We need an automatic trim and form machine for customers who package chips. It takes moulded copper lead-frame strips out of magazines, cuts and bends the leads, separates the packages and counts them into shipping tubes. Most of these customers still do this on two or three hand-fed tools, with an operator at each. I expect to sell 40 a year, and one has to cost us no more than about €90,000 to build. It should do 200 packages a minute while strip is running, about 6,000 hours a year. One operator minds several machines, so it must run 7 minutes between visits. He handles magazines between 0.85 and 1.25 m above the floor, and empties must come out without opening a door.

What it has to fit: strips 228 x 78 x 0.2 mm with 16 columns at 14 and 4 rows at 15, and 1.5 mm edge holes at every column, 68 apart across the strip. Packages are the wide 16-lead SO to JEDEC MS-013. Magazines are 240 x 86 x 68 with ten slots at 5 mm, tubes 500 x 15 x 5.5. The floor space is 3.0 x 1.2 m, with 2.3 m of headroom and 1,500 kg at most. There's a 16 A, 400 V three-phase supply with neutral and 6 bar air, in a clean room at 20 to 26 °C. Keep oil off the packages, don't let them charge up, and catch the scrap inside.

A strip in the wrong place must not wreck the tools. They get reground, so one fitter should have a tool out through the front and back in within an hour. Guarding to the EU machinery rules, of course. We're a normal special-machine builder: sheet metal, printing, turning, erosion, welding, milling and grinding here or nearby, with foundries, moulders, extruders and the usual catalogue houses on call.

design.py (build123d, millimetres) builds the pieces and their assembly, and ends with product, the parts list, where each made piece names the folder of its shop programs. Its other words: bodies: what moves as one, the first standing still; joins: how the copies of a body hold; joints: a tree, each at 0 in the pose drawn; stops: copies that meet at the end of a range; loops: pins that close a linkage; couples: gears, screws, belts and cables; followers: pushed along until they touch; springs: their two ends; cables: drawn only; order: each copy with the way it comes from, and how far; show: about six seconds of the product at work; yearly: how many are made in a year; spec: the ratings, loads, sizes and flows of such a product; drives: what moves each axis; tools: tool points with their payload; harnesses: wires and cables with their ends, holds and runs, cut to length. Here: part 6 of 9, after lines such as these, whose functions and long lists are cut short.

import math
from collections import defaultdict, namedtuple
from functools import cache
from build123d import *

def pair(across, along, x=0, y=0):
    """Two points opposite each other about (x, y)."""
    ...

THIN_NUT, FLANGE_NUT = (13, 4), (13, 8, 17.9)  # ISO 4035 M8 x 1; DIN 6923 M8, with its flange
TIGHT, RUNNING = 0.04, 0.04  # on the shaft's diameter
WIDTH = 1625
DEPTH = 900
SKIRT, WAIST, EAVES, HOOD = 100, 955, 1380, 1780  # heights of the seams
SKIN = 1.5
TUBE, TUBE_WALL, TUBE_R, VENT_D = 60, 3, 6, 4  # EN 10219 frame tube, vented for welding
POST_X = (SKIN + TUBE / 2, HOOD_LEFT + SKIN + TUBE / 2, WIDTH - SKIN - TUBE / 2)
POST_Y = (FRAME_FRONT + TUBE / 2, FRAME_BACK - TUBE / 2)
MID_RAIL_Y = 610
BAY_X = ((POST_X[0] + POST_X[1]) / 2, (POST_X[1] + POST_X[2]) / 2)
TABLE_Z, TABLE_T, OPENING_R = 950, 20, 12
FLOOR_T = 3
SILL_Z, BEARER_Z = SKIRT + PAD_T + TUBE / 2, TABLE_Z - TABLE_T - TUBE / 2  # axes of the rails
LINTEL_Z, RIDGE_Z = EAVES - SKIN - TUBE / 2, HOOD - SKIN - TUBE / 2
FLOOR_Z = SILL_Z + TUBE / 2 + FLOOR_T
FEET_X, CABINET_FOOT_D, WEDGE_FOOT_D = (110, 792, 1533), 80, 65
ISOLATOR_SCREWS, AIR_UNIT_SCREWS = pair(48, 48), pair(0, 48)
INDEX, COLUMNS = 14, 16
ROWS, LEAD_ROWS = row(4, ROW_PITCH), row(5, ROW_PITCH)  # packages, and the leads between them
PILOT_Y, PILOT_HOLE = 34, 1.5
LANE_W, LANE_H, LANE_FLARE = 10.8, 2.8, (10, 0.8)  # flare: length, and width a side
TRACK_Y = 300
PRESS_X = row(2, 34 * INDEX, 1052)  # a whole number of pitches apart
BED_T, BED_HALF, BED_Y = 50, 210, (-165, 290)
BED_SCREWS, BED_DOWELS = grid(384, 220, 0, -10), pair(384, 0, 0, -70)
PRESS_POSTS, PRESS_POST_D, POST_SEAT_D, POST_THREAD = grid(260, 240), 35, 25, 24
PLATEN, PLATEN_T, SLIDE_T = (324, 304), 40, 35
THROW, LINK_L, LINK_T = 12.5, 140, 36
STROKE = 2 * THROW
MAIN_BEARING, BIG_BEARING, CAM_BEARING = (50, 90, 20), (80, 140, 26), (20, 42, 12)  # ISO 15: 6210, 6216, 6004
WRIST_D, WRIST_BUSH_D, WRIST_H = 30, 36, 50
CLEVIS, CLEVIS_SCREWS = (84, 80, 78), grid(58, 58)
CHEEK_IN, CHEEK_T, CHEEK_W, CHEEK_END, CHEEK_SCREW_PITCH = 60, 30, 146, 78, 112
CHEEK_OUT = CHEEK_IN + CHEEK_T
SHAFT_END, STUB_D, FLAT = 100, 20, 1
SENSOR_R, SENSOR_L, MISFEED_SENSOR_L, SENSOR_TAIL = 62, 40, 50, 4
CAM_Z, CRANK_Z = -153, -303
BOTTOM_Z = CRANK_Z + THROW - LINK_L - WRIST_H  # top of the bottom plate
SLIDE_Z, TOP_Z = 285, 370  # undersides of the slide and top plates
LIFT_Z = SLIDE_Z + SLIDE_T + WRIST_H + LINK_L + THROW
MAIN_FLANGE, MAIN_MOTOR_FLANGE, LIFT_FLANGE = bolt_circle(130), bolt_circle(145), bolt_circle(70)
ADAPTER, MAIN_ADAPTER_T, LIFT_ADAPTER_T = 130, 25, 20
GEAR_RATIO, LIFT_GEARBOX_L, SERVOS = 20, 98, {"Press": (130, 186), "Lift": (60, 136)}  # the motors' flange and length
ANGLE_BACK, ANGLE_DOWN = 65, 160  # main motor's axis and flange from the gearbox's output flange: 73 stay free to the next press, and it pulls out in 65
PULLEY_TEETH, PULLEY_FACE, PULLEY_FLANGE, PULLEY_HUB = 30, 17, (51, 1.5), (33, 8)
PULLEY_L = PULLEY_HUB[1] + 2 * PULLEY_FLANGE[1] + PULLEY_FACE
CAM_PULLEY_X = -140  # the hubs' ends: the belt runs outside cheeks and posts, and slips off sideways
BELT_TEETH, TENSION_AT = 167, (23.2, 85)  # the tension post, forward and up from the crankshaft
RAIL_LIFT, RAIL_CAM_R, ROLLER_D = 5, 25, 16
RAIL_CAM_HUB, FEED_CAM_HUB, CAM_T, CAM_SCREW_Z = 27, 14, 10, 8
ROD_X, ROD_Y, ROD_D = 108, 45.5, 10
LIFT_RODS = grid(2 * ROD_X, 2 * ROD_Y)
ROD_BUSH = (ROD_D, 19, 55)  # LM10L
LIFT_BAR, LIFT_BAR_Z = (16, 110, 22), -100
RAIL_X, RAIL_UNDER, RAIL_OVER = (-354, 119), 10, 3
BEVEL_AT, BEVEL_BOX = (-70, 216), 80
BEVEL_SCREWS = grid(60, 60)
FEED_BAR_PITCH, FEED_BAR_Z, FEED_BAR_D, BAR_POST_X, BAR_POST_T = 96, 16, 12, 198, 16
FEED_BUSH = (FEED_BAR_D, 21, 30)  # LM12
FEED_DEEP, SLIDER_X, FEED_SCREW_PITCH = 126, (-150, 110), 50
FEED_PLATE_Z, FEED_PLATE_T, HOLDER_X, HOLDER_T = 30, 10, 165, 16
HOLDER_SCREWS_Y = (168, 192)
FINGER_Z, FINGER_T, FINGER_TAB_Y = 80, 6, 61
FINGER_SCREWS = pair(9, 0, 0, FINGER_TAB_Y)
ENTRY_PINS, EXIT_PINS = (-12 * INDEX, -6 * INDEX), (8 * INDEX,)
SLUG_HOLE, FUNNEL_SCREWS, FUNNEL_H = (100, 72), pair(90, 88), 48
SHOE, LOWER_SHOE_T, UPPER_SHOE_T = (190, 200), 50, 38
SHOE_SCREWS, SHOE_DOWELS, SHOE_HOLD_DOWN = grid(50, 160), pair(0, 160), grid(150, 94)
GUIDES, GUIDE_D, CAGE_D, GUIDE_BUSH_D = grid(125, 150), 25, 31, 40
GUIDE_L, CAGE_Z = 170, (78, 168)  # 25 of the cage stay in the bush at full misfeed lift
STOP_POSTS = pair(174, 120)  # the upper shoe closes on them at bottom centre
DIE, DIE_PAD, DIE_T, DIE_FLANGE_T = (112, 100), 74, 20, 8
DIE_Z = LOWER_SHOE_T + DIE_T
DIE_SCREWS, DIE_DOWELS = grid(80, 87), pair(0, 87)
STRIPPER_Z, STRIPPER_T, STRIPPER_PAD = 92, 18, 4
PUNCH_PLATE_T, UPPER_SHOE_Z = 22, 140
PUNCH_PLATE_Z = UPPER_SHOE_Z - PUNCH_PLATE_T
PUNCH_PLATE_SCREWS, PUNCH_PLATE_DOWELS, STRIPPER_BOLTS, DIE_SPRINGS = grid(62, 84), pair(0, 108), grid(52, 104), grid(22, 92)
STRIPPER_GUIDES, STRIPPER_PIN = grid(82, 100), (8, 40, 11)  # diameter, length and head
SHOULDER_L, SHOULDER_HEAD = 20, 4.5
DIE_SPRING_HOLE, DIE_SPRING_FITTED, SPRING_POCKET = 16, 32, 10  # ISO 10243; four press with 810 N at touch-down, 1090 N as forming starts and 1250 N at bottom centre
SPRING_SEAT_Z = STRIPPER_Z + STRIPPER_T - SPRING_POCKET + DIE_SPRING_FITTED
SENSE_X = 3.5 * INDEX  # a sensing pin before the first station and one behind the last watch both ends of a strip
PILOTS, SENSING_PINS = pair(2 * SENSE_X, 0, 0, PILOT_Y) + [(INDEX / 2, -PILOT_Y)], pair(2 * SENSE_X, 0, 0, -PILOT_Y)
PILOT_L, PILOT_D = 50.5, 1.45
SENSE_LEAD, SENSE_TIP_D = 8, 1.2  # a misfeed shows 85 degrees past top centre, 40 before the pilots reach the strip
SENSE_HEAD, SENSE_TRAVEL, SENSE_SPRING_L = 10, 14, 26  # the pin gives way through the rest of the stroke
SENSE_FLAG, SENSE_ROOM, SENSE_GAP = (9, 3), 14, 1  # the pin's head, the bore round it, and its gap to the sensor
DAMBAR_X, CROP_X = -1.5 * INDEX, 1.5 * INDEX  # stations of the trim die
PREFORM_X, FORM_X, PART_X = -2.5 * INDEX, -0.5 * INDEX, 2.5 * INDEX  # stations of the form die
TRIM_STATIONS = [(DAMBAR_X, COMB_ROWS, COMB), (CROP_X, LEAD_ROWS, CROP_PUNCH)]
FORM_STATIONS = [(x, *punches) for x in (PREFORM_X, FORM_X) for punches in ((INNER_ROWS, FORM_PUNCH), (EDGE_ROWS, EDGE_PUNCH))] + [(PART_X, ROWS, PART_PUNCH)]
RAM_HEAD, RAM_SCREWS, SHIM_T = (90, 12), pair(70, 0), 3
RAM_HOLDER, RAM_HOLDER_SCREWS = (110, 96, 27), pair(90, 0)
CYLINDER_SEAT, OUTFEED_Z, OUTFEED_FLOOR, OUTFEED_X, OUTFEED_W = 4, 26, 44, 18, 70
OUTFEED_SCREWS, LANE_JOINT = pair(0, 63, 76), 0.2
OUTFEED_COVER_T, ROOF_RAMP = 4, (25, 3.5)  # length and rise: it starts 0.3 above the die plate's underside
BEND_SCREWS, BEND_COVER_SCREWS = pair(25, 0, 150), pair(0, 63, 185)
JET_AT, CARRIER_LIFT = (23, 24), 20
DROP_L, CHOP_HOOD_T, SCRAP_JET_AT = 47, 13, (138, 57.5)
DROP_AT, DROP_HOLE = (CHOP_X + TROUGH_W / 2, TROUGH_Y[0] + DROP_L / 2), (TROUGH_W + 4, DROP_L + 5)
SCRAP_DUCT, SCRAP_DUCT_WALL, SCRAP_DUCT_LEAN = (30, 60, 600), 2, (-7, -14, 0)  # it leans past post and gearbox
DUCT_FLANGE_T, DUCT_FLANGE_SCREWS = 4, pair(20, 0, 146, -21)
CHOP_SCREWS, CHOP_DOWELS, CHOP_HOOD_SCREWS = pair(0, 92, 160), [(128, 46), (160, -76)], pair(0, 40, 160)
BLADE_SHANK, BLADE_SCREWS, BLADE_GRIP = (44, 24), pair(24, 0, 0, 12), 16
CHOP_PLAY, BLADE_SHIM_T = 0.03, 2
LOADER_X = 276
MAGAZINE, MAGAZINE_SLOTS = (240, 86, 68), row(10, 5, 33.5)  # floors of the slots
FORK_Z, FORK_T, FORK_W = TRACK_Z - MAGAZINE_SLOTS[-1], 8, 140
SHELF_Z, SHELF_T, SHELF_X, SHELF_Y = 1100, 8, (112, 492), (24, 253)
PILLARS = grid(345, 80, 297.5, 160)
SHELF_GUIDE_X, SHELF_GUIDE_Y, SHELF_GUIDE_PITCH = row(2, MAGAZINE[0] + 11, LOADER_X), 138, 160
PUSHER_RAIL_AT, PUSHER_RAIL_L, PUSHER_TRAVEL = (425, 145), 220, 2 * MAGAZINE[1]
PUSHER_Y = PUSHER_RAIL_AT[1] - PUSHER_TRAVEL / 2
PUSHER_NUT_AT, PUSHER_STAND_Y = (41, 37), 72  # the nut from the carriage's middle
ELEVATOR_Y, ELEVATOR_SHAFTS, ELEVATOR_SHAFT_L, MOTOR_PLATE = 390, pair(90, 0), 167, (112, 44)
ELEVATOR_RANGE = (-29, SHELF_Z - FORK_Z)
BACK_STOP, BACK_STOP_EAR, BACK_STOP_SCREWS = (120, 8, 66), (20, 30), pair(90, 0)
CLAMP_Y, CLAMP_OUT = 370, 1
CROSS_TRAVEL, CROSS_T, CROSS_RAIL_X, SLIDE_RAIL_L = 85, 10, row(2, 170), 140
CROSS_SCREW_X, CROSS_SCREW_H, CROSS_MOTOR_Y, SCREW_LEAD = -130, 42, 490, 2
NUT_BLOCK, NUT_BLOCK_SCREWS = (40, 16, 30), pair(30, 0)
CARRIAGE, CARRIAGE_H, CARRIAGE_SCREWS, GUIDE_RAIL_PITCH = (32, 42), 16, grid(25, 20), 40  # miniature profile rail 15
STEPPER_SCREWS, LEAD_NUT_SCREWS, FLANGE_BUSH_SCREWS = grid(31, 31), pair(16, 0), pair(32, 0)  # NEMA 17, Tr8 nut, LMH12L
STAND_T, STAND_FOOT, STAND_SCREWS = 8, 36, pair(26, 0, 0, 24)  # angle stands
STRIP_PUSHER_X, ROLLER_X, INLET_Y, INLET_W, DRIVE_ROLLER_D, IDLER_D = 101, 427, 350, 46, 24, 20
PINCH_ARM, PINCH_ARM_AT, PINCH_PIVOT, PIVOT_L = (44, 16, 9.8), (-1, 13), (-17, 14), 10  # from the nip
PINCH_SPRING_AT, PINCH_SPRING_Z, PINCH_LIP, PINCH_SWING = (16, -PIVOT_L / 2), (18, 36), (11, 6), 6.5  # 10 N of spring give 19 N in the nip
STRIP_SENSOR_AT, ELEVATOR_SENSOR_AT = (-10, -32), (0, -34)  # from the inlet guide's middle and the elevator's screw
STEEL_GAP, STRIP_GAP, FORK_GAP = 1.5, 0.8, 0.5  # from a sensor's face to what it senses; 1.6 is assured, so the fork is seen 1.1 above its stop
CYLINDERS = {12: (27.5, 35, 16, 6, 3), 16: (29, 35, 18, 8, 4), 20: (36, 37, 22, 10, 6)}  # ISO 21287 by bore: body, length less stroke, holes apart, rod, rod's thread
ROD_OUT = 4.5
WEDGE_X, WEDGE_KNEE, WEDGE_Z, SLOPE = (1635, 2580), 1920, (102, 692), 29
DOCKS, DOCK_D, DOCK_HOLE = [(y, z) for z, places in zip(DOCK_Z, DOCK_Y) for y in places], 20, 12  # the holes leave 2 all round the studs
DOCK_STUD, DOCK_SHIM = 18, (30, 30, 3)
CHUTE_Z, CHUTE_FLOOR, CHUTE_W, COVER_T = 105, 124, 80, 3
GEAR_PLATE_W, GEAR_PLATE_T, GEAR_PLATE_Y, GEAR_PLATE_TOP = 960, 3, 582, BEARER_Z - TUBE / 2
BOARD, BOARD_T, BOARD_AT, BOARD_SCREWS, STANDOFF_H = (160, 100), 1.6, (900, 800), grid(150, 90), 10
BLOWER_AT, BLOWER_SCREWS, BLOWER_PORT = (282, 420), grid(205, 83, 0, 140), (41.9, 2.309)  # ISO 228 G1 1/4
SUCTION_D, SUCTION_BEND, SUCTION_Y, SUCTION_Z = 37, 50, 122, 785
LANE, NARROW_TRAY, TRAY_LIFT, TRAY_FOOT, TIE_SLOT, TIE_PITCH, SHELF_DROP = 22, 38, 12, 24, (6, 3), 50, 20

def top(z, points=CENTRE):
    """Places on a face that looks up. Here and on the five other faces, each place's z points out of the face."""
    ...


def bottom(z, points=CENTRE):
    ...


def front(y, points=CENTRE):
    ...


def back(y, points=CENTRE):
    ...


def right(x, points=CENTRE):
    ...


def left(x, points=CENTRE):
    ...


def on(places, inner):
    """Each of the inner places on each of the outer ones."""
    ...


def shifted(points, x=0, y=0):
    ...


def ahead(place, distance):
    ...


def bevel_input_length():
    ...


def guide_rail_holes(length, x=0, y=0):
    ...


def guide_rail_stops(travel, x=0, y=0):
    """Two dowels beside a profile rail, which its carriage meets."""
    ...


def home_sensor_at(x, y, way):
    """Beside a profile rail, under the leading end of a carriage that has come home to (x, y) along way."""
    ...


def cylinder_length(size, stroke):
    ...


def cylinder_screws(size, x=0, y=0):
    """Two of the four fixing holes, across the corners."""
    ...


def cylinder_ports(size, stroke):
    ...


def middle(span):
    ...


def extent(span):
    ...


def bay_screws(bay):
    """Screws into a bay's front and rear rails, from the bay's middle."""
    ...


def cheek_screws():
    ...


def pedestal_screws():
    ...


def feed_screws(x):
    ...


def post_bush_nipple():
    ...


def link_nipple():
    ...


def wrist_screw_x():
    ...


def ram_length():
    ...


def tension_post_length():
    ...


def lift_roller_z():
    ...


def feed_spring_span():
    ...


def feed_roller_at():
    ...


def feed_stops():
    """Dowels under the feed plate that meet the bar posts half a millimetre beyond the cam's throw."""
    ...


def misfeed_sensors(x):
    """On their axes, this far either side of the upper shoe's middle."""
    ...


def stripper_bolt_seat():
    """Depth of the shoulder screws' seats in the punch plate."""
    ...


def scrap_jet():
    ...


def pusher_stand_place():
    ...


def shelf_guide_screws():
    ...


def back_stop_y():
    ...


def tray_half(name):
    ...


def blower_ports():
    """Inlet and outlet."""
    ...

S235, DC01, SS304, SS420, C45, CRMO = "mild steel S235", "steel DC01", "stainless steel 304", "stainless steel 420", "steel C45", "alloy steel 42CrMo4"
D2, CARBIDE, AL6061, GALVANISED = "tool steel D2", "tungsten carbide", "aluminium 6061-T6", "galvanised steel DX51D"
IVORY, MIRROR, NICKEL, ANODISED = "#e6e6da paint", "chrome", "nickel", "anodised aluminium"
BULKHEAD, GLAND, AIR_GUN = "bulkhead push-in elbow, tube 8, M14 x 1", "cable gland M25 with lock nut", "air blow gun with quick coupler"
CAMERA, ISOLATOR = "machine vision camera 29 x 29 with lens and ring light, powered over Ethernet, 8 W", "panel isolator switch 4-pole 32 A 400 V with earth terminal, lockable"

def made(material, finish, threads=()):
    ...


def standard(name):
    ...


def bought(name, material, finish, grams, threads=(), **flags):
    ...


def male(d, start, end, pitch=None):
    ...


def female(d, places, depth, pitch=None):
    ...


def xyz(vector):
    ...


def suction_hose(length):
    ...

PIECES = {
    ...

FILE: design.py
    "Floor tray": made(DC01, IVORY),
    "Press tray": made(GALVANISED, "zinc steel"),
    "Loader tray": made(GALVANISED, "zinc steel"),
    "Lower riser": made(DC01, IVORY),
    "Upper riser": made(DC01, IVORY),
    "Rail tray": made(DC01, IVORY),
    "Side tray": made(DC01, IVORY),
    "Plate tray": made(GALVANISED, "zinc steel"),
    "Earth stud": bought("earthing stud M5 with nut, serrated foot M6", "brass", "brass", 9, male(6, 0, -FLOOR_T)),
    "Panel earth stud": bought("weld-on earthing stud M5 with two nuts", "steel", "zinc steel", 8),
    "Grommet": bought("rubber grommet for a 40 mm hole, 40 x 32, 1.5 mm panel", "rubber", "black rubber", 5, flexible=True),
    "Work lamp": bought("LED bar lamp 760 long, 24 V 10 W", "aluminium and pc", "white plastic", 190),
    "Interface board": made("FR4", "green"),
    "Board standoff": bought("hexagon standoff M3 x 10, male and female", "brass", "brass", 2, male(3, 0, -6) + female(3, top(STANDOFF_H), 7)),
    "Isolator": bought(ISOLATOR, "pa6", "black plastic", 172, female(4, top(-SKIN, ISOLATOR_SCREWS), 10)),
    "Isolator handle": bought(ISOLATOR, "abs", "red plastic", 36),
    "Mains gland": bought(GLAND, "pa6", "black plastic", 22, male(25, 0, -10, 1.5)),
    "Cabinet fan": bought("snap-in filter fan 148 x 148, 55 m3/h, 230 V 19 W", "abs v0", "light grey plastic", 1000),
    "Cabinet outlet": bought("snap-in outlet filter 148 x 148", "abs v0", "light grey plastic", 200),
    "Air service unit": bought("filter-regulator G1/4 with gauge, branch and 24 V dump valve, 8 push-in ports, 800 L/min", "aluminium, zinc and pc", "grey", 620, female(5, bottom(0, AIR_UNIT_SCREWS), 10)),
    "Scrap blower": bought("side channel blower 0.4 kW, 80 m3/h, 130 mbar, G1 1/4", "aluminium and steel", "grey paint", 10000, female(BLOWER_PORT[0], blower_ports(), 25, BLOWER_PORT[1])),
    "Hose tail": bought("barbed hose tail G1 1/4 for a 32 hose", "pa6", "black plastic", 32, male(BLOWER_PORT[0], 0, -16, BLOWER_PORT[1])),
    "Scrap box": bought("antistatic stacking box 400 x 300 x 170", "PP ESD", "black plastic", 900),
    "Hose hanger": made(S235, IVORY),
    "Slug hose": suction_hose(900),
    "Blower hose": suction_hose(980),
    "Bin base": made(SS304, "stainless"),
    "Bin shell": made(SS304, "stainless"),
    "Bin lid": made(AL6061, ANODISED),
    "Bin filter": bought("pleated filter cartridge 80 x 120, neck 32", "paper and rubber", "white", 110),
    "Button screw M3x10": standard("ISO7380 M3x10"),
    "Button screw M4x6": standard("ISO7380 M4x6"),
    "Button screw M4x10": standard("ISO7380 M4x10"),
    "Button screw M5x8": standard("ISO7380 M5x8"),
    "Button screw M6x10": standard("ISO7380 M6x10"),
    "Cap screw M3x8": standard("ISO4762 M3x8"),
    "Cap screw M3x10": standard("ISO4762 M3x10"),
    "Cap screw M3x12": standard("ISO4762 M3x12"),
    "Cap screw M3x16": standard("ISO4762 M3x16"),
    "Cap screw M3x30": standard("ISO4762 M3x30"),
    "Cap screw M4x10": standard("ISO4762 M4x10"),
    "Cap screw M4x16": standard("ISO4762 M4x16"),
    "Cap screw M4x20": standard("ISO4762 M4x20"),
    "Cap screw M4x30": standard("ISO4762 M4x30"),
    "Cap screw M5x12": standard("ISO4762 M5x12"),
    "Cap screw M5x16": standard("ISO4762 M5x16"),
    "Cap screw M5x20": standard("ISO4762 M5x20"),
    "Cap screw M5x30": standard("ISO4762 M5x30"),
    "Cap screw M6x20": standard("ISO4762 M6x20"),
    "Cap screw M6x25": standard("ISO4762 M6x25"),
    "Cap screw M6x30": standard("ISO4762 M6x30"),
    "Cap screw M6x50": standard("ISO4762 M6x50"),
    "Cap screw M8x25": standard("ISO4762 M8x25"),
    "Cap screw M8x30": standard("ISO4762 M8x30"),
    "Cap screw M8x50": standard("ISO4762 M8x50"),
    "Cap screw M10x40": standard("ISO4762 M10x40"),
    "Cap screw M10x55": standard("ISO4762 M10x55"),
    "Cap screw M12x60": standard("ISO4762 M12x60"),
    "Cap screw M16x50": standard("ISO4762 M16x50"),
    "Dowel 4x16": standard("ISO2338 4x16"),
    "Dowel 8x40": standard("ISO2338 8x40"),
    "Sensor nut": standard("ISO4035 M8x1"),
    "Flange nut M8": bought("serrated flange nut DIN 6923 M8", "steel", "zinc steel", 7, female(8, top(FLANGE_NUT[1]), FLANGE_NUT[1])),
    "Nut M24": standard("ISO4032 M24"),
    "Set screw M3x6": standard("ISO4026 M3x6"),
    "Set screw M5x8": standard("ISO4026 M5x8"),
    "Set screw M6x12": standard("ISO4026 M6x12"),
}

# ---------------------------------------------------------------- Assembly: where each copy goes, what it moves with, and when and from where it is fitted
PLACES, BODIES = defaultdict(list), defaultdict(list, frame=[])
ORDER, JOINS, JOINTS, STOPS, LOOPS, COUPLES, FOLLOWERS, SPRINGS, DRIVES, TOOLS = ([] for _ in range(10))
HERE = top(0)
X, Y, Z = Vector(1, 0, 0), Vector(0, 1, 0), Vector(0, 0, 1)
THROUGH_DOOR = -500 * Y
AIR_MPA, PUSHER_MPA = 0.6, 0.1  # regulated down, the strip pusher stalls on a jammed strip at 11 N


def placed(copy, inner=HERE):
    """Where a copy is, or the first of some places on it."""
    name, number = copy.rsplit("-", 1)
    return PLACES[name][int(number) - 1] * inner[0]


class Fitter:
    """Fits copies to one body, in one frame of reference. Moves lead from a copy's place outward; joins are given as kind=copies."""

    def __init__(self, steps=ORDER, frame=Location(), body="frame"):
        self.steps, self.frame, self.body = steps, frame, body

    def at(self, places, turn=0):
        return Fitter(self.steps, self.frame * places[0] * Rot(0, 0, turn), self.body)

    def of(self, body):
        return Fitter(self.steps, self.frame, body)

    def point(self, *at):
        return xyz((self.frame * Pos(*at)).position)

    def way(self, move):
        return xyz((self.frame * Pos(move)).position - self.frame.position)

    def add(self, name, places=HERE, **joins):
        first = len(PLACES[name]) + 1
        PLACES[name] += on([self.frame], places)
        new = [f"{name}-{first + k}" for k in range(len(places))]
        BODIES[self.body] += new
        JOINS.extend([copy, other, kind] for kind, others in joins.items() for copy in new for other in others)
        return new

    def step(self, new, *moves):
        way = {"path": [self.way(move) for move in moves]} if len(moves) > 1 else {"from": self.way(moves[0].normalized()), "travel": round(moves[0].length)}
        self.steps.append({"put": new} | (way if any("put" in step for step in self.steps) else {}))
        return new

    def put(self, name, places=HERE, *moves, **joins):
        """Without moves, the copies come in along their own z."""
        return self.step(self.add(name, places, **joins), *(moves or [60 * places[0].z_axis.direction]))

    def unit(self, names, *moves, **joins):
        """The parts of one bought unit."""
        return self.step(self.add(names[0], **joins) + [copy for name in names[1:] for copy in self.add(name)], *(moves or [60 * Z]))[:1]

    def thread_in(self, name, places=HERE, **joins):
        new = self.add(name, places, **joins)
        self.steps.append({"put": new, "in_place": "threaded"})
        return new

    def screws(self, m, length, places, kind="Cap", then=(), sunk=0):
        return self.put(f"{kind} screw M{m}x{length}", places, (length + sunk + 2) * places[0].z_axis.direction, *then)

    def screws_round(self, m, length, places, kind="Cap", dodge=0, sunk=0):
        """Screws that stand round something: each side's come in along y."""
        for side in (-1, 1):
            steps = [side * 35 * Y, dodge * Z] if dodge else []
            self.screws(m, length, [place for place in places if side * place.position.Y > 0], kind, steps + [side * 80 * Y], sunk)

    def group(self, name, *moves):
        """What is built on the bench and then brought in as one."""
        steps = []
        parent = [k for k, step in enumerate(ORDER) if step.get("steps") is self.steps]
        ORDER.insert(parent[0] if parent else len(ORDER), {"group": name, "steps": steps})
        self.step([f"@{name}"], *moves)
        return Fitter(steps, self.frame, self.body)

    def joint(self, name, kind, axis=Z, span=None, **words):
        """Hangs a new body of this name on the fitter's, at the frame's origin."""
        JOINTS.append({"name": name, "type": kind, "on": self.body, "moves": name, "at": self.point(0, 0, 0), "axis": self.way(axis)} | ({"range": list(span)} if span else {}) | words)
        return self.of(name)

    def spring(self, name, places, length, other, *moves):
        for copy, place in zip(self.put(name, places, *moves), places):
            seat = self.at([place])
            SPRINGS.append({"copy": copy, "from": [self.body, seat.point(0, 0, 0)], "to": [other.body, seat.point(0, 0, length)]})

    def drive(self, by, rated, peak, speed, brake=False):
        DRIVES.append({"joint": self.body, "by": by, "rated": rated, "peak": peak, "speed": speed, "brake": brake})

    def follows(self, driver, between, **words):
        COUPLES.append({"follows": self.body, "drive": driver.body, "between": between} | words)

    def rides(self, between):
        FOLLOWERS.append({"joint": self.body, "between": between, "toward": -1})


def fit_cylinder(fit, name, axis, size, stroke, move, out=0, pulls=False, reed=None, mpa=AIR_MPA, **words):
    """The fitter stands on the cylinder's front face; reed is the angle of the groove that has a switch. Gives the fitter of its rod."""
    way, span = (-Z, (0, stroke)) if out == stroke else (Z, (-out, stroke - out))
    rod = fit.joint(axis, "slide", way, span, **words)
    bench = fit.group(f"{axis} cylinder", move)
    parts = bench.step(bench.add(name) + rod.add(f"{name} rod", top(out)), move)
    bench.put("Air fitting", cylinder_ports(size, stroke))
    if reed is not None:
        bench.at(HERE, reed).put("Reed switch", bottom(8 - cylinder_length(size, stroke), [(CYLINDERS[size][0] / 2 - 1, 0)]), -35 * Z, clamp=parts[:1])
    force = round(mpa * math.pi / 4 * (size**2 - pulls * CYLINDERS[size][3] ** 2))
    rod.drive(parts, force, force, 200)
    return rod.at(top(ROD_OUT + out))


def fit_stepper(fit, axis, names=("Stepper motor", "Stepper shaft"), travel=40):
    """The fitter stands on the motor's face. Gives the fitter of its rotor, and both copies."""
    rotor = fit.joint(axis, "hinge")
    parts = fit.step(fit.add(names[0]) + rotor.add(names[1]), -travel * Z)
    fit.screws(3, 8, top(4.5, STEPPER_SCREWS))
    return rotor, parts


def fit_on_flat(fit, name, screw_z, m=5, d=STUB_D, flat=FLAT):
    """A hub whose set screw bears on its shaft's flat."""
    hub = fit.put(name)
    fit.screws(m, m + 3, back(d / 2 - flat + m + 3, [(0, screw_z)]), "Set")
    return hub


def fit_bearing(shaft, housing, name, places, on_shaft, in_housing, move):
    return shaft.step(shaft.add(f"{name} inner", places, press=on_shaft) + shaft.of(housing.body).add(f"{name} outer", places, press=in_housing), move)[1:]


def fit_sensor(fit, name, places, wall, moves=(), nut_moves=()):
    """Its gap is set by its thread, and locked by a nut on the wall that lies this far behind its face."""
    fit.put(name, places, *moves)
    fit.put("Sensor nut", on(places, top(wall)), *(nut_moves or moves))


def fit_feet(fit, name, sole, points):
    fit.step(fit.add(name, top(0, points)) + fit.add(sole, top(0, points)), -80 * Z)


# ---------------------------------------------------------------- Assembly: main frame
def nearest_post(x, rear):
    name = min(zip(POST_X, ("Left", "Middle", "Right")), key=lambda post: abs(post[0] - x))[1]
    return [f"{name} post-{1 + rear}"]


def weld_trays(fit):
    """The risers lie against the middle cross rails; the narrow trays stand out from their rails like shelves."""
    wall, shelf, rear = POST_X[1] + TUBE / 2, tray_half("Side tray"), POST_Y[1] - TUBE / 2
    fit.put("Floor tray", top(FLOOR_Z + SKIN + TRAY_LIFT, [(1090, rear - tray_half("Floor tray"))]), weld=["Press floor-1"])
    for name, z, rails in (("Lower riser", 600, ["Cross rail-5"]), ("Upper riser", 1400, ["Cross rail-6", "Cross rail-7"])):
        fit.at(right(wall + SKIN, [(rear - tray_half(name), z)]), 90).put(name, weld=rails)
    for number, y, z in ((5, 350, BEARER_Z), (6, 400, LINTEL_Z), (7, 400, RIDGE_Z)):
        fit.at(top(z - SHELF_DROP, [(wall + shelf, y)]), 90).put("Side tray", HERE, -60 * Y, weld=[f"Cross rail-{number}"])
    for rail, y, z, side in (("Long rail-4", POST_Y[1], LINTEL_Z, -1), ("Ridge rail-1", POST_Y[0], RIDGE_Z, 1)):
        fit.put("Rail tray", top(z - SHELF_DROP, [(BAY_X[1], y + side * (TUBE / 2 + shelf))]), side * 60 * Y, weld=[rail])
    fit.put("Hose hanger", right(POST_X[1], [(SUCTION_Y, GEAR_PLATE_TOP)]), -60 * Z, weld=["Cross rail-5"])


def fit_frame(site):
    """Gives the fitter of the weldment, which is finished and coated before anything goes into it."""
    fit = site.group("main frame", 100 * Z)

    def rails(bay, y, move, posts):
        levels = [("sill", [SILL_Z]), ("rail", [BEARER_Z, LINTEL_Z])]
        names = [(f"{('Short', 'Long')[bay]} {kind}", heights) for kind, heights in levels] + [("Ridge rail", [RIDGE_Z])] * bay
        new = [copy for name, heights in names for copy in fit.put(name, [Pos(BAY_X[bay], y, z) for z in heights], move, weld=posts)]
        fit.put("Foot plate", top(SKIRT, [(x, y) for x in (FEET_X[1:] if bay else FEET_X[:1])]), -40 * Z, weld=new[:1])
        return new

    columns, heights = ("Left post", "Middle post", "Right post"), (SILL_Z, BEARER_Z, LINTEL_Z, RIDGE_Z)
    cross, rear_posts, front_rails, sills = [], [], [], []
    for column, x in enumerate(POST_X):
        post = fit.put(columns[column], top(0, [(x, POST_Y[0])]), 100 * X, weld=front_rails)
        cross.append(fit.put("Cross rail", [Pos(x, POST_Y[0] + TUBE / 2, z) for z in heights[: 4 if column else 3]], 100 * Y, weld=post))
        rear_posts += fit.put(columns[column], top(0, [(x, POST_Y[1])]), 100 * Y, weld=cross[-1])
        if column < 2:
            front_rails = rails(column, POST_Y[0], 100 * X, post)
            sills.append(front_rails[:1])
    bearer = fit.put("Press bearer", [Pos(middle(PRESS_X), POST_Y[0] + TUBE / 2, BEARER_Z)], 100 * Z, weld=front_rails[1:2])
    for level in (0, 1):
        fit.put("Mid rail", [Pos(BAY_X[1], MID_RAIL_Y, heights[level]) * Rot(180 * level, 0, 0)], 300 * Y, weld=[cross[1][level], cross[2][level]] + bearer * level)
    for bay in (0, 1):
        sills[bay] += rails(bay, POST_Y[1], 100 * Y, rear_posts[bay : bay + 2])[:1]
    for rear, face in enumerate(("Front", "Rear")):
        for x, side in ((0, "left"), (WIDTH, "right")):
            fit.at(top(0, [(x, rear * DEPTH)]), 180 * rear).put(f"{face} {side} cover", HERE, -100 * Y, weld=nearest_post(x, rear))
    fit_feet(site, "Cabinet foot", "Cabinet foot sole", [(x, y) for x in FEET_X for y in POST_Y])
    for bay, name in enumerate(("Loader", "Press")):
        centre = [(BAY_X[bay], DEPTH / 2)]
        fit.put(f"{name} floor", top(FLOOR_Z, centre), -DEPTH * Y, weld=sills[bay])
        table = site.at(top(TABLE_Z, centre))
        table.put(f"{name} table", HERE, -DEPTH * Y)
        table.screws(6, 25, top(0, bay_screws(bay)))
    for y, z in DOCKS:
        fit.put("Docking boss", left(WEDGE_X[0] - DOCK_SHIM[2], [(y, z)]), 60 * X, weld=nearest_post(WIDTH, False) if y == POST_Y[0] else cross[2][:1])
    weld_trays(fit)
    return fit


# ---------------------------------------------------------------- Assembly: presses
def fit_eccentric(fit, axis, shaft_name, wall_name, turn):
    """The fitter's z runs along the shaft and its y is up. Gives the fitters of shaft and link, and the two walls."""
    shaft = fit.joint(axis, "hinge", span=(0, turn) if turn else None).at(HERE, turn)
    big_end = fit.of(shaft.body).at(top(0, [(0, -THROW if turn else THROW)]))
    link = big_end.joint(f"{axis} link", "hinge")
    journal = shaft.put(shaft_name)
    race = fit_bearing(big_end, link, "Big end bearing", top(-BIG_BEARING[2] / 2), journal, [], 140 * Z)
    eye = link.put("Link", HERE, -200 * Z, press=race)
    link.put("Link bush", top(0, [(0, -LINK_L)]), press=eye)
    link.put("Grease nipple", link_nipple())
    big_end.put("Shaft circlip", top(BIG_BEARING[2] / 2), 120 * Z, snap=journal)
    link.put("Bore circlip", top(BIG_BEARING[2] / 2), 120 * Z, snap=eye)
    walls = []
    for side in ([Pos(0, 0, -CHEEK_IN) * Rot(0, 180, 0)], top(CHEEK_IN)):
        race = fit_bearing(fit.of(shaft.body).at(side), fit, "Main bearing", HERE, journal, [], 120 * Z)
        walls += fit.at(side).put(wall_name, HERE, 120 * Z, press=race)
    fit_sensor(fit, "Proximity sensor", top(-CHEEK_OUT, [(0, -SENSOR_R)] + [(0, SENSOR_R)] * bool(turn)), CHEEK_T, [-60 * Z], [12 * Z, 120 * X])
    fit_on_flat(shaft.at([Pos(0, 0, -CHEEK_OUT - STEEL_GAP) * Rot(0, 180, 0)]), "Home flag", 7)
    return shaft, link, walls


def fit_clevis(fit, link):
    """The fitter stands on the clevis's foot."""
    fit.put("Clevis", HERE, -90 * Z)
    fit.put("Wrist pin", right(0, [(0, WRIST_H)]), 100 * X)
    fit.screws(6, 12, top(WRIST_H + WRIST_D / 2 - FLAT + 12, [(wrist_screw_x(), 0)]), "Set")
    LOOPS.append({"between": [link.body, fit.body], "at": fit.point(0, 0, WRIST_H), "axis": fit.way(X)})


def fit_servo(fit, kind, shaft, motor_seat, screws):
    """The fitter stands on the gearmotor's output flange. Screws are (size, length, holes, flange)."""
    motor, (m, length, holes, flange) = fit.at(motor_seat), screws
    rotor = motor.joint(f"{shaft.body} rotor", "hinge")
    output = fit.of(shaft.body).at(HERE, 180 * (kind == "Lift")).add(f"{kind} gearbox shaft")
    parts = motor.add(f"{kind} motor") + rotor.add(f"{kind} motor shaft")
    fit.step(fit.add(f"{kind} gearbox") + output + parts, -70 * Z)
    fit.at(HERE, 90).screws_round(m, length, bottom(-flange, holes), dodge=-40)
    rotor.follows(shaft, parts[1:] + output, ratio=GEAR_RATIO, unit=True)
    return parts

def fit_press(site, tag):
    fit = site.group(f"{tag} press", 1400 * Z)
    bed = fit.put("Press bed")
    bushes = [Pos(x, y) * Rot(0, 0, math.copysign(90, x) * (y > 0)) for x, y in PRESS_POSTS]  # nipples to the front and the sides
    fit.put("Post bush", bushes, 80 * Z, press=bed)
    for seat in on(bushes, post_bush_nipple()):
        fit.put("Grease nipple", [seat])
    fit.put("Rod ball bush", top(-ROD_BUSH[2], LIFT_RODS), press=bed)
    if tag == "trim":
        funnel = fit.put("Scrap funnel", top(-BED_T), -60 * Z)
        fit.screws(5, 30, bottom(30 - BED_T - FUNNEL_H, FUNNEL_SCREWS))
        fit.put("Hose spigot", front(-52, [(0, -BED_T - FUNNEL_H / 2)]), press=funnel)

    # crankshaft and cam shaft between their cheeks
    case = fit.group(f"{tag} crank case", -200 * Z)
    crank, link, cheeks = fit_eccentric(case.at(right(0, [(0, CRANK_Z)])), f"{tag} crank", "Crankshaft", "Crank cheek", 0)
    cam = case.at(right(0, [(0, CAM_Z)])).joint(f"{tag} cam shaft", "hinge")
    cam_shaft = cam.put("Cam shaft", HERE, 300 * Z)
    rail_cams = []
    for cheek, face in zip(cheeks, left(-CHEEK_OUT, [(0, CAM_Z)]) + right(CHEEK_OUT, [(0, CAM_Z)])):
        end = case.of(cam.body).at([face])
        fit_bearing(end, case, "Cam bearing", top(-CAM_BEARING[2]), cam_shaft, [cheek], 90 * Z)
        rail_cams += fit_on_flat(end, "Rail cam", CAM_SCREW_Z)
    cam_pulley, crank_pulley = (fit_on_flat(case.of(shaft.body).at(left(CAM_PULLEY_X, [(0, z)])), f"{name} pulley", PULLEY_HUB[1] / 2)
                                for name, shaft, z in (("Cam", cam, CAM_Z), ("Crank", crank, CRANK_Z)))
    ram = fit.joint(f"{tag} ram", "slide", span=(-STROKE, 0))
    fit_clevis(case.of(ram.body).at(top(BOTTOM_Z)), link)
    fit.screws(12, 60, top(-13, cheek_screws()))

    # bevel box for the feed cam
    box = fit.at(top(-BED_T, [BEVEL_AT]))
    feed_shaft = box.joint(f"{tag} feed cam", "hinge")
    bevel = box.at(left(-BEVEL_BOX / 2, [(0, -BEVEL_BOX / 2)])).joint(f"{tag} bevel input", "hinge", -Z)
    shafts = feed_shaft.add("Bevel gearbox output") + bevel.add("Bevel gearbox input")
    box.step(box.add("Bevel gearbox") + shafts, -100 * Z)
    box.screws(6, 50, top(BED_T - 11, BEVEL_SCREWS))
    pulley = fit_on_flat(bevel.at(top(bevel_input_length() - PULLEY_L)), "Cam pulley", PULLEY_HUB[1] / 2)
    belt = fit.thread_in("Timing belt", left(CAM_PULLEY_X, [(0, CRANK_Z)]))[0]
    cam.follows(crank, cam_pulley + crank_pulley, belt=belt)
    bevel.follows(crank, pulley + crank_pulley, belt=belt)
    post = fit.at(on(left(-CHEEK_OUT, [(0, CRANK_Z)]), top(0, [TENSION_AT])))
    post.put("Tension post", HERE, 100 * Z)
    post.put("Tension roller", top(tension_post_length()))
    feed_shaft.follows(bevel, shafts, ratio=1, unit=True)
    feed_cam = fit_on_flat(feed_shaft.at(top(BED_T + 4)), "Feed cam", CAM_SCREW_Z)

    # rail lift
    rails = fit.joint(f"{tag} rails", "slide", span=(-RAIL_LIFT, 0))
    rollers = []
    for turn in (180, 0):
        side = rails.at(HERE, turn).at(top(LIFT_BAR_Z, [(ROD_X, 0)]))
        rods = top(0, pair(0, 2 * ROD_Y))
        side.put("Lift bar", HERE, 120 * X)
        rollers += side.put("Cam roller", right(LIFT_BAR[0] / 2, [(0, lift_roller_z())]))
        side.spring("Rail spring", rods, -ROD_BUSH[2] - LIFT_BAR_Z, fit, 120 * X)
        side.put("Lift rod", rods, 120 * Z)
        side.screws(5, 30, on(rods, bottom(6 - LIFT_BAR[2])))
    rails.rides(rollers[:1] + rail_cams[:1])

    # bottom plate and posts
    plate = ram.put("Bottom plate", top(BOTTOM_Z - PLATEN_T), -60 * Z)
    ram.screws(10, 40, bottom(BOTTOM_Z - PLATEN_T + 16, CLEVIS_SCREWS))
    ram.put("Press post", top(BOTTOM_Z, PRESS_POSTS), 600 * Z, press=plate)
    ram.put("Nut M24", bottom(BOTTOM_Z - PLATEN_T, PRESS_POSTS))
    fit.put("Press adapter", right(CHEEK_OUT, [(0, CRANK_Z)]))
    feed = fit_feed(fit, tag, feed_cam)
    die_plate = fit_lower_die(fit, tag, bed)

    # on the table
    site.put("Dowel 8x40", top(-BED_T - TABLE_T, BED_DOWELS), 80 * Z, press=["Press table-1"])
    site.screws(10, 55, top(-11, BED_SCREWS))
    if tag == "form":
        fit_chopper(site, bed)
    motor = fit_servo(site.at(left(CHEEK_OUT + MAIN_ADAPTER_T, [(0, CRANK_Z)])), "Press", crank, on(back(-ANGLE_DOWN, [(0, -ANGLE_BACK)]), [Rot(0, 0, -90)]), (8, 50, MAIN_FLANGE, 10))
    crank.drive(motor, 135, 400, 600, brake=True)
    track = site.of(rails.body).at(top(DIE_Z + RAIL_LIFT))
    for name, side in (("Front", -1), ("Rear", 1)):
        track.put(f"{name} strip rail", HERE, 100 * Z)
        track.screws(4, 16, top(RAIL_OVER - 4.5, pair(2 * ROD_X, 0, 0, side * ROD_Y)))
    for name, x, pins in (("Entry", -HOLDER_X, ENTRY_PINS), ("Exit", HOLDER_X, EXIT_PINS)):
        arm = site.of(feed.body).group(f"{tag} {name.lower()} finger", 100 * Z)
        arm.put("Feed pin", top(FINGER_Z, [(u, PILOT_Y) for u in pins]), press=arm.put(f"{name} finger", top(FINGER_Z)))
        arm.put("Finger holder", top(FEED_PLATE_Z + FEED_PLATE_T, [(x, 0)]))
        arm.screws(3, 16, top(FINGER_Z + FINGER_T + 10, shifted(FINGER_SCREWS, x)))
        site.of(feed.body).screws(5, 20, top(FEED_PLATE_Z + FEED_PLATE_T + 12, [(x, y) for y in HOLDER_SCREWS_Y]))
    head = site.of(ram.body).joint(f"{tag} head", "slide", span=(0, STROKE))
    fit_misfeed_lift(site.of(ram.body).group(f"{tag} crown", 600 * Z), head, tag)
    site.of(ram.body).put("Nut M24", top(TOP_Z + PLATEN_T, PRESS_POSTS))

    # through the door, as at every die change
    over_posts = GUIDE_L + 2 - (UPPER_SHOE_Z - PILOT_L - SENSE_LEAD)
    fit_upper_die(head.group(f"{tag} upper die", over_posts * Z, THROUGH_DOOR), tag, die_plate)
    holder = head.at(top(UPPER_SHOE_Z + UPPER_SHOE_T))
    holder.put("Ram", HERE, THROUGH_DOOR)
    holder.put("Ram shim", top(ram_length()), THROUGH_DOOR)
    holder.screws(8, 30, bottom(ram_length() - RAM_HEAD[1], RAM_SCREWS), then=[THROUGH_DOOR])
    holder.put("Ram holder", HERE, THROUGH_DOOR)
    holder.screws(6, 30, top(RAM_HOLDER[2] - 7, RAM_HOLDER_SCREWS), then=[THROUGH_DOOR], sunk=7)
    if tag == "form":
        blade = head.at(top(UPPER_SHOE_Z, [(SHOE[0] / 2 + BLADE_SHIM_T, 0)]))
        blade.put("Blade shim", right(-BLADE_SHIM_T), 60 * X, THROUGH_DOOR)
        blade.put("Chopper blade", HERE, 60 * X, THROUGH_DOOR)
        blade.screws(8, 30, right(BLADE_GRIP, BLADE_SCREWS), sunk=24)
        fit_scrap_duct(site)


def fit_scrap_duct(site):
    lean = Rot(*SCRAP_DUCT_LEAN)
    under = site.at(top(-BED_T - DUCT_FLANGE_T))
    bench = under.group("scrap duct", -18 * Z, ahead(lean, -120), -12 * Y, 250 * X)
    bench.put("Scrap duct", [Pos(*DROP_AT) * lean], -60 * Z, weld=bench.put("Duct flange"))
    under.screws(6, 20, bottom(0, DUCT_FLANGE_SCREWS), then=[400 * X], sunk=100)


def fit_feed(fit, tag, cam):
    bars = pair(FEED_BAR_PITCH, 0, BEVEL_AT[1], FEED_BAR_Z)
    table = fit.group(f"{tag} feed slide", 100 * Z)
    feed = table.joint(f"{tag} feed", "slide", X, (-INDEX / 2 - 0.5, INDEX / 2 + 0.5))
    table.put("Feed bar post", top(0, [(-BAR_POST_X, BEVEL_AT[1])]))
    table.put("Feed bar", right(0, bars))
    for x in SLIDER_X:
        slider = feed.put("Feed slider", top(FEED_BAR_Z, [(x, BEVEL_AT[1])]), 400 * X)
        feed.put("Feed ball bush", right(x - FEED_BUSH[2] / 2, bars), 400 * X, press=slider)
    feed.spring("Feed spring", right(feed_spring_span()[0], bars), extent(feed_spring_span()), fit, 100 * X)
    table.at(top(0, [(BAR_POST_X, BEVEL_AT[1])]), 180).put("Feed bar post", HERE, -60 * X)
    table.screws(5, 8, top(FEED_BAR_Z + (FEED_BAR_D - RUNNING) / 2 + 8, pair(2 * BAR_POST_X, FEED_BAR_PITCH, 0, BEVEL_AT[1])), "Set")
    fit.screws(6, 30, top(FEED_PLATE_Z - 10, feed_screws(-BAR_POST_X) + feed_screws(BAR_POST_X)))
    plate = fit.of(feed.body).group(f"{tag} feed plate", 60 * Z)
    plate.put("Dowel 4x16", top(FEED_PLATE_Z + FEED_PLATE_T - 16, feed_stops()), press=plate.put("Feed plate", top(FEED_PLATE_Z, [(0, BEVEL_AT[1])])))
    feed.rides(plate.put("Cam roller", bottom(FEED_PLATE_Z, [feed_roller_at()])) + cam)
    fit.of(feed.body).screws(6, 20, top(FEED_PLATE_Z + FEED_PLATE_T, feed_screws(SLIDER_X[0]) + feed_screws(SLIDER_X[1])))
    return feed


def fit_misfeed_lift(crown, head, tag):
    fit = crown.at(HERE, 90)
    shaft, link, _ = fit_eccentric(fit.at(right(0, [(0, LIFT_Z)])), f"{tag} lift", "Lift shaft", "Lift pedestal", 180)
    fit_clevis(fit.of(head.body).at(top(SLIDE_Z + SLIDE_T)), link)
    crown.put("Top plate", top(TOP_Z), -120 * Z)
    crown.screws(16, 50, bottom(TOP_Z + 17, pedestal_screws()))
    adapter = fit.at(right(CHEEK_OUT, [(0, LIFT_Z)]))
    adapter.put("Lift adapter")
    adapter.screws(8, 25, top(LIFT_ADAPTER_T - 9, MAIN_FLANGE))
    motor = fit_servo(fit.at(left(CHEEK_OUT + LIFT_ADAPTER_T, [(0, LIFT_Z)])), "Lift", shaft, [Pos(0, 0, -LIFT_GEARBOX_L) * Rot(0, 0, 180)], (5, 16, LIFT_FLANGE, 6))
    shaft.drive(motor, 24, 55, 900, brake=True)
    slide = crown.of(head.body).group(f"{tag} slide", -100 * Z)
    slide.put("Slide bush", top(SLIDE_Z + SLIDE_T, PRESS_POSTS), 80 * Z, press=slide.put("Slide plate", top(SLIDE_Z)))
    crown.of(head.body).screws_round(10, 40, bottom(SLIDE_Z + 11, CLEVIS_SCREWS), sunk=11)


def fit_lower_die(site, tag, bed):
    kind = tag.title()
    site.put("Dowel 8x40", top(-15, SHOE_DOWELS), press=bed)
    fit = site.group(f"{tag} lower die", 520 * Z)
    shoe = fit.put(f"{kind} lower shoe")
    fit.put("Guide post", top(0, GUIDES), press=shoe)
    fit.put("Ball cage", top(0, GUIDES), 100 * Z)
    fit.put("Stop post", top(LOWER_SHOE_T, STOP_POSTS))
    fit.put("Dowel 4x16", top(LOWER_SHOE_T - 8, DIE_DOWELS), press=shoe)
    if tag == "form":
        seat = fit.at(top(CYLINDER_SEAT, [(PART_X, 0)]))
        rod = fit_cylinder(seat.at(HERE, -90), "Carrier cylinder", "carrier", 16, CARRIER_LIFT, -60 * Z, reed=180).at(HERE, 90)
        seat.screws(4, 10, top(CYLINDER_SEAT, cylinder_screws(16)))
        rod.put("Carrier")
        rod.screws(4, 10, top(2))
        fit.put("Outfeed", top(OUTFEED_Z))
        fit.put("Air fitting", bottom(OUTFEED_Z, [JET_AT]))
        lanes = fit.at(top(OUTFEED_FLOOR + LANE_H))
        lanes.put("Outfeed cover")
        lanes.screws(3, 30, top(OUTFEED_COVER_T, OUTFEED_SCREWS))
    insert_set = fit.group(f"{tag} die plate", 120 * Z).at(top(LOWER_SHOE_T))
    plate = insert_set.put(f"{kind} die plate")
    inserts = {"Dambar insert": [(DAMBAR_X, y) for y in LEAD_ROWS]} if tag == "trim" else {"Preform anvil": [(PREFORM_X, 0)], "Form anvil": [(FORM_X, 0)], "Separation insert": [(PART_X, 0)]}
    for name, points in inserts.items():
        insert_set.put(name, top(0, points), -30 * Z)
    fit.screws(5, 12, top(LOWER_SHOE_T + DIE_FLANGE_T - 5, DIE_SCREWS))
    site.screws(10, 55, top(LOWER_SHOE_T - 11, SHOE_SCREWS))
    return plate


def fit_chopper(site, bed):
    bend = site.group("outfeed bend", 150 * X)
    bend.put("Outfeed bend")
    bend.put("Bend cover")
    bend.screws(3, 8, top(OUTFEED_FLOOR + LANE_H + COVER_T, BEND_COVER_SCREWS))
    site.put("Dowel 8x40", top(-15, CHOP_DOWELS), press=bed)
    site.put("Chopper anvil")
    site.screws(6, 50, top(DIE_Z - 30, CHOP_SCREWS), sunk=30)
    site.screws(6, 50, bottom(11 - BED_T, BEND_SCREWS), then=[400 * X], sunk=100)
    site.put("Air elbow", scrap_jet(), 10 * Y, 100 * X)
    site.put("Chopper hood", top(DIE_Z))
    site.screws(4, 16, top(DIE_Z + CHOP_HOOD_T - 4.5, CHOP_HOOD_SCREWS))


def fit_upper_die(fit, tag, die_plate):
    kind, heads = tag.title(), fit.at(top(UPPER_SHOE_Z))
    plate = fit.put(f"{kind} punch plate", top(PUNCH_PLATE_Z))
    punches = zip(("Comb", "Lead"), TRIM_STATIONS) if tag == "trim" else zip(("Preform", "Edge preform", "Form", "Edge form", "Separation"), FORM_STATIONS)
    for name, (x, rows, _) in punches:
        heads.put(f"{name} punch", top(0, [(x, y) for y in rows]))
    heads.put("Pilot", top(0, PILOTS))
    heads.put("Dowel 4x16", top(-8, PUNCH_PLATE_DOWELS), press=plate)
    heads.put("Stripper guide pin", top(0, STRIPPER_GUIDES), press=plate)
    stripper = fit.joint(f"{tag} stripper", "slide", span=(0, stripper_bolt_seat() - SHOULDER_HEAD))
    fit.spring("Die spring", bottom(SPRING_SEAT_Z, DIE_SPRINGS), DIE_SPRING_FITTED, stripper)
    stripper.rides(stripper.put(f"{kind} stripper", top(STRIPPER_Z), -40 * Z) + die_plate)
    stripper.put("Stripper bolt", top(UPPER_SHOE_Z - stripper_bolt_seat(), STRIPPER_BOLTS))
    for end, at in zip(("entry", "exit"), SENSING_PINS):
        feeler = heads.at(top(0, [at])).joint(f"{tag} {end} sensing pin", "slide", span=(0, SENSE_TRAVEL))
        feeler.put("Sensing pin")
        feeler.spring("Sensing spring", top(SENSE_HEAD), SENSE_SPRING_L, fit)
    shoe = heads.put("Upper shoe")
    heads.screws(6, 50, top(UPPER_SHOE_T - 10, PUNCH_PLATE_SCREWS))
    heads.put("Guide bush", top(0, GUIDES), 70 * Z, press=shoe)
    face = SENSE_X + SENSE_FLAG[0] / 2 + SENSE_GAP
    for place in misfeed_sensors(face):
        fit_sensor(heads, "Misfeed sensor", [place], SHOE[0] / 2 - face)


# ---------------------------------------------------------------- Assembly: magazine loader
UNDER_TABLE = (-60 * Z, -500 * Y)


def fit_guide(fit, slide, kind, length, carriage_y):
    """The fitter stands under the rail's middle. The carriage is run to the far end for the screws that it covers."""
    _, carriage = fit.step(fit.add(f"{kind} rail") + fit.of(slide.body).add(f"{kind} carriage", top(0, [(0, carriage_y)])), 60 * Z)
    covered = [(x, y) for x, y in guide_rail_holes(length) if abs(y - carriage_y) <= CARRIAGE[1] / 2 + 3]
    fit.screws(3, 12, top(5.5, [hole for hole in guide_rail_holes(length) if hole not in covered]))
    fit.screws(3, 12, top(5.5, covered))
    fit.steps[-1]["aside"] = {carriage: fit.way(-2 * carriage_y * Y)}


def fit_home_sensor(fit, at, plate, *moves):
    """It comes up through the plate under the rail."""
    fit_sensor(fit, "Proximity sensor", bottom(4 - STEEL_GAP, at), 4 - STEEL_GAP + plate, moves)


def fit_lead_nut(fit):
    nut = fit.put("Lead nut", HERE, 20 * Z)
    fit.screws(3, 10, top(3.5, LEAD_NUT_SCREWS), "Button")
    return nut


def fit_nut_block(fit):
    fit.put("Nut block")
    fit.screws(4, 20, bottom(-CROSS_T, NUT_BLOCK_SCREWS))
    return fit_lead_nut(fit.at(back(NUT_BLOCK[1] / 2, [(0, CROSS_SCREW_H - CARRIAGE_H - CROSS_T)])))


def fit_lead_screw(fit, slide, nut, sense):
    screw, motor = fit_stepper(fit, f"{slide.body} screw", ("Screw stepper", "Lead screw"), 210)
    screw.follows(slide, motor[1:] + nut, ratio=sense * 360 / SCREW_LEAD, unit=True)
    slide.drive(motor, 300, 400, 20)


def fit_screw_drive(stand, slide, nut, sense, turn):
    bench = stand.group(f"{slide.body} motor", -210 * Y)
    bench.put("Motor stand")
    fit_lead_screw(bench.at(back(0, [(0, CROSS_SCREW_H)]), turn), slide, nut, sense)


def fit_elevator(table, stand):
    cross = table.joint("cross slide", "slide", Y, (-CROSS_TRAVEL, 0))
    rails_y = ELEVATOR_Y - CROSS_TRAVEL / 2
    for x in CROSS_RAIL_X:
        fit_guide(table.at(top(0, [(LOADER_X + x, rails_y)])), cross, "Slide", SLIDE_RAIL_L, CROSS_TRAVEL / 2)
    table.put("Dowel 4x16", top(-8, guide_rail_stops(CROSS_TRAVEL, LOADER_X + CROSS_RAIL_X[0], rails_y)), press=["Loader table-1"])
    fit_home_sensor(table, home_sensor_at(LOADER_X + CROSS_RAIL_X[1], ELEVATOR_Y, 1), TABLE_T, -120 * Z, UNDER_TABLE[1])
    site = cross.at(top(CARRIAGE_H + CROSS_T, [(LOADER_X, ELEVATOR_Y)]))
    slide = site.group("cross slide", 100 * Z)
    slide.put("Cross slide", top(-CROSS_T))
    lowest = FORK_Z - FORK_T + ELEVATOR_RANGE[0] - (TABLE_Z + CARRIAGE_H + CROSS_T)
    fit_sensor(slide, "All-metal sensor", bottom(lowest - FORK_GAP, [ELEVATOR_SENSOR_AT]), lowest - FORK_GAP + CROSS_T)
    slide.put("Flanged ball bush", top(0, ELEVATOR_SHAFTS))
    slide.screws(4, 10, on(top(2, ELEVATOR_SHAFTS), top(0, FLANGE_BUSH_SCREWS)))
    lift_nut, cross_nut = fit_lead_nut(slide), fit_nut_block(slide.at(top(0, [(CROSS_SCREW_X, 0)])))
    site.screws(3, 10, [place for x in CROSS_RAIL_X for place in top(-4, shifted(CARRIAGE_SCREWS, x))])
    fit_screw_drive(stand, cross, cross_nut, 1, 90)
    stand.screws(5, 30, bottom(-TABLE_T, STAND_SCREWS), then=UNDER_TABLE)

    elevator = cross.at(top(FORK_Z - TABLE_Z, [(LOADER_X, TRACK_Y)])).joint("elevator", "slide", span=ELEVATOR_RANGE)
    column = elevator.at(top(-FORK_T - ELEVATOR_SHAFT_L, [(0, ELEVATOR_Y - TRACK_Y)])).group("elevator column", -200 * Z, -600 * Y)
    column.put("Elevator motor plate", top(-STAND_T))
    column.put("Elevator shaft", top(0, ELEVATOR_SHAFTS))
    column.screws(5, 12, bottom(5 - STAND_T, ELEVATOR_SHAFTS))
    fit_lead_screw(column.at(top(-STAND_T), 90), elevator, lift_nut, 1)
    fork = elevator.group("fork", 60 * Z)
    tines = fork.put("Magazine fork")
    fork.put("Back stop", top(0, [(0, back_stop_y())]))
    rod = fit_cylinder(fork.at(top(cylinder_length(16, 10), [(0, CLAMP_Y - TRACK_Y)]), 90), "Clamp cylinder", "magazine clamp", 16, 10, 60 * Z, CLAMP_OUT, pulls=True, reed=90)
    fork.screws(4, 10, bottom(4 - FORK_T, shifted(BACK_STOP_SCREWS, 0, back_stop_y()) + cylinder_screws(16, 0, CLAMP_Y - TRACK_Y)))
    rod.at(HERE, -90).put("Clamp jaw")
    rod.screws(4, 20, top(12))
    elevator.screws(5, 12, top(-5, shifted(ELEVATOR_SHAFTS, 0, ELEVATOR_Y - TRACK_Y)))
    TOOLS.append({"on": tines[0], "at": elevator.point(0, 0, 0), "payload_kg": 1.5})
    load = elevator.group("magazine", -300 * Y)
    load.put("Magazine", rests=tines)
    load.joint("strip", "slide", X, (0, MAGAZINE[0]), comes_out=True).put("Lead frame strip", top(MAGAZINE_SLOTS[-1]), 250 * X)


def fit_shelf(table):
    table.put("Shelf pillar", top(0, PILLARS))
    fit = table.at(top(SHELF_Z - TABLE_Z)).group("magazine shelf", 10 * Z, -300 * Y)
    shelf = fit.put("Magazine shelf")
    fit.put("Shelf guide", top(0, [(x, SHELF_GUIDE_Y) for x in SHELF_GUIDE_X]))
    fit.screws(4, 16, top(7.5, shelf_guide_screws()))
    pusher = fit.at(top(CARRIAGE_H, [(PUSHER_RAIL_AT[0], PUSHER_Y)])).joint("magazine pusher", "slide", Y, (0, PUSHER_TRAVEL))
    fit_guide(fit.at(top(0, [PUSHER_RAIL_AT])), pusher, "Pusher", PUSHER_RAIL_L, -PUSHER_TRAVEL / 2)
    fit_home_sensor(fit, home_sensor_at(PUSHER_RAIL_AT[0], PUSHER_Y, -1), SHELF_T)
    fit.put("Dowel 4x16", top(-SHELF_T, guide_rail_stops(PUSHER_TRAVEL, *PUSHER_RAIL_AT)), press=shelf)
    paddle = pusher.at(top(CROSS_T)).group("pusher paddle", 60 * Z)
    paddle.put("Pusher paddle", top(-CROSS_T))
    nut = fit_nut_block(paddle.at(top(0, [PUSHER_NUT_AT]), 180))
    pusher.screws(3, 10, top(CROSS_T - 4, CARRIAGE_SCREWS))
    stand = fit.at([pusher_stand_place()])
    fit_screw_drive(stand, pusher, nut, -1, 180)
    stand.screws(5, 16, bottom(-SHELF_T, STAND_SCREWS))
    for points, side in ((PILLARS[:2], -1), (PILLARS[2:], 1)):
        table.screws(5, 12, top(SHELF_Z - TABLE_Z - 5, points), then=[side * 26 * X, 400 * Z], sunk=5)


def fit_pinch_roller(fit, rotor, roller):
    """The fitter stands on the inlet stand's face, at the height of the nip."""
    seat, pivot = PINCH_SPRING_Z[1], fit.at(front(-PIVOT_L / 2, [PINCH_PIVOT]))
    arm = fit.of(pivot.joint("pinch arm", "hinge", span=(0, PINCH_SWING)).body).at(front(-PIVOT_L / 2))
    fit.screws(4, 20, top(seat + PINCH_LIP[1], [PINCH_SPRING_AT]))
    fit.spring("Pinch spring", bottom(seat, [PINCH_SPRING_AT]), extent(PINCH_SPRING_Z), arm)
    arm.put("Pinch arm", HERE, -4 * Y, 40 * Z)
    pivot.put("Pivot screw", top(PIVOT_L / 2))
    stud = arm.at(top(PINCH_ARM[2] / 2, [(0, IDLER_D / 2)]))
    idler = stud.joint("pinch roller", "hinge")
    nip = stud.step(stud.add("Pinch roller stud") + idler.add("Pinch roller"), 30 * Z)[1:] + roller
    idler.follows(rotor, nip, friction=True)
    arm.rides(nip)
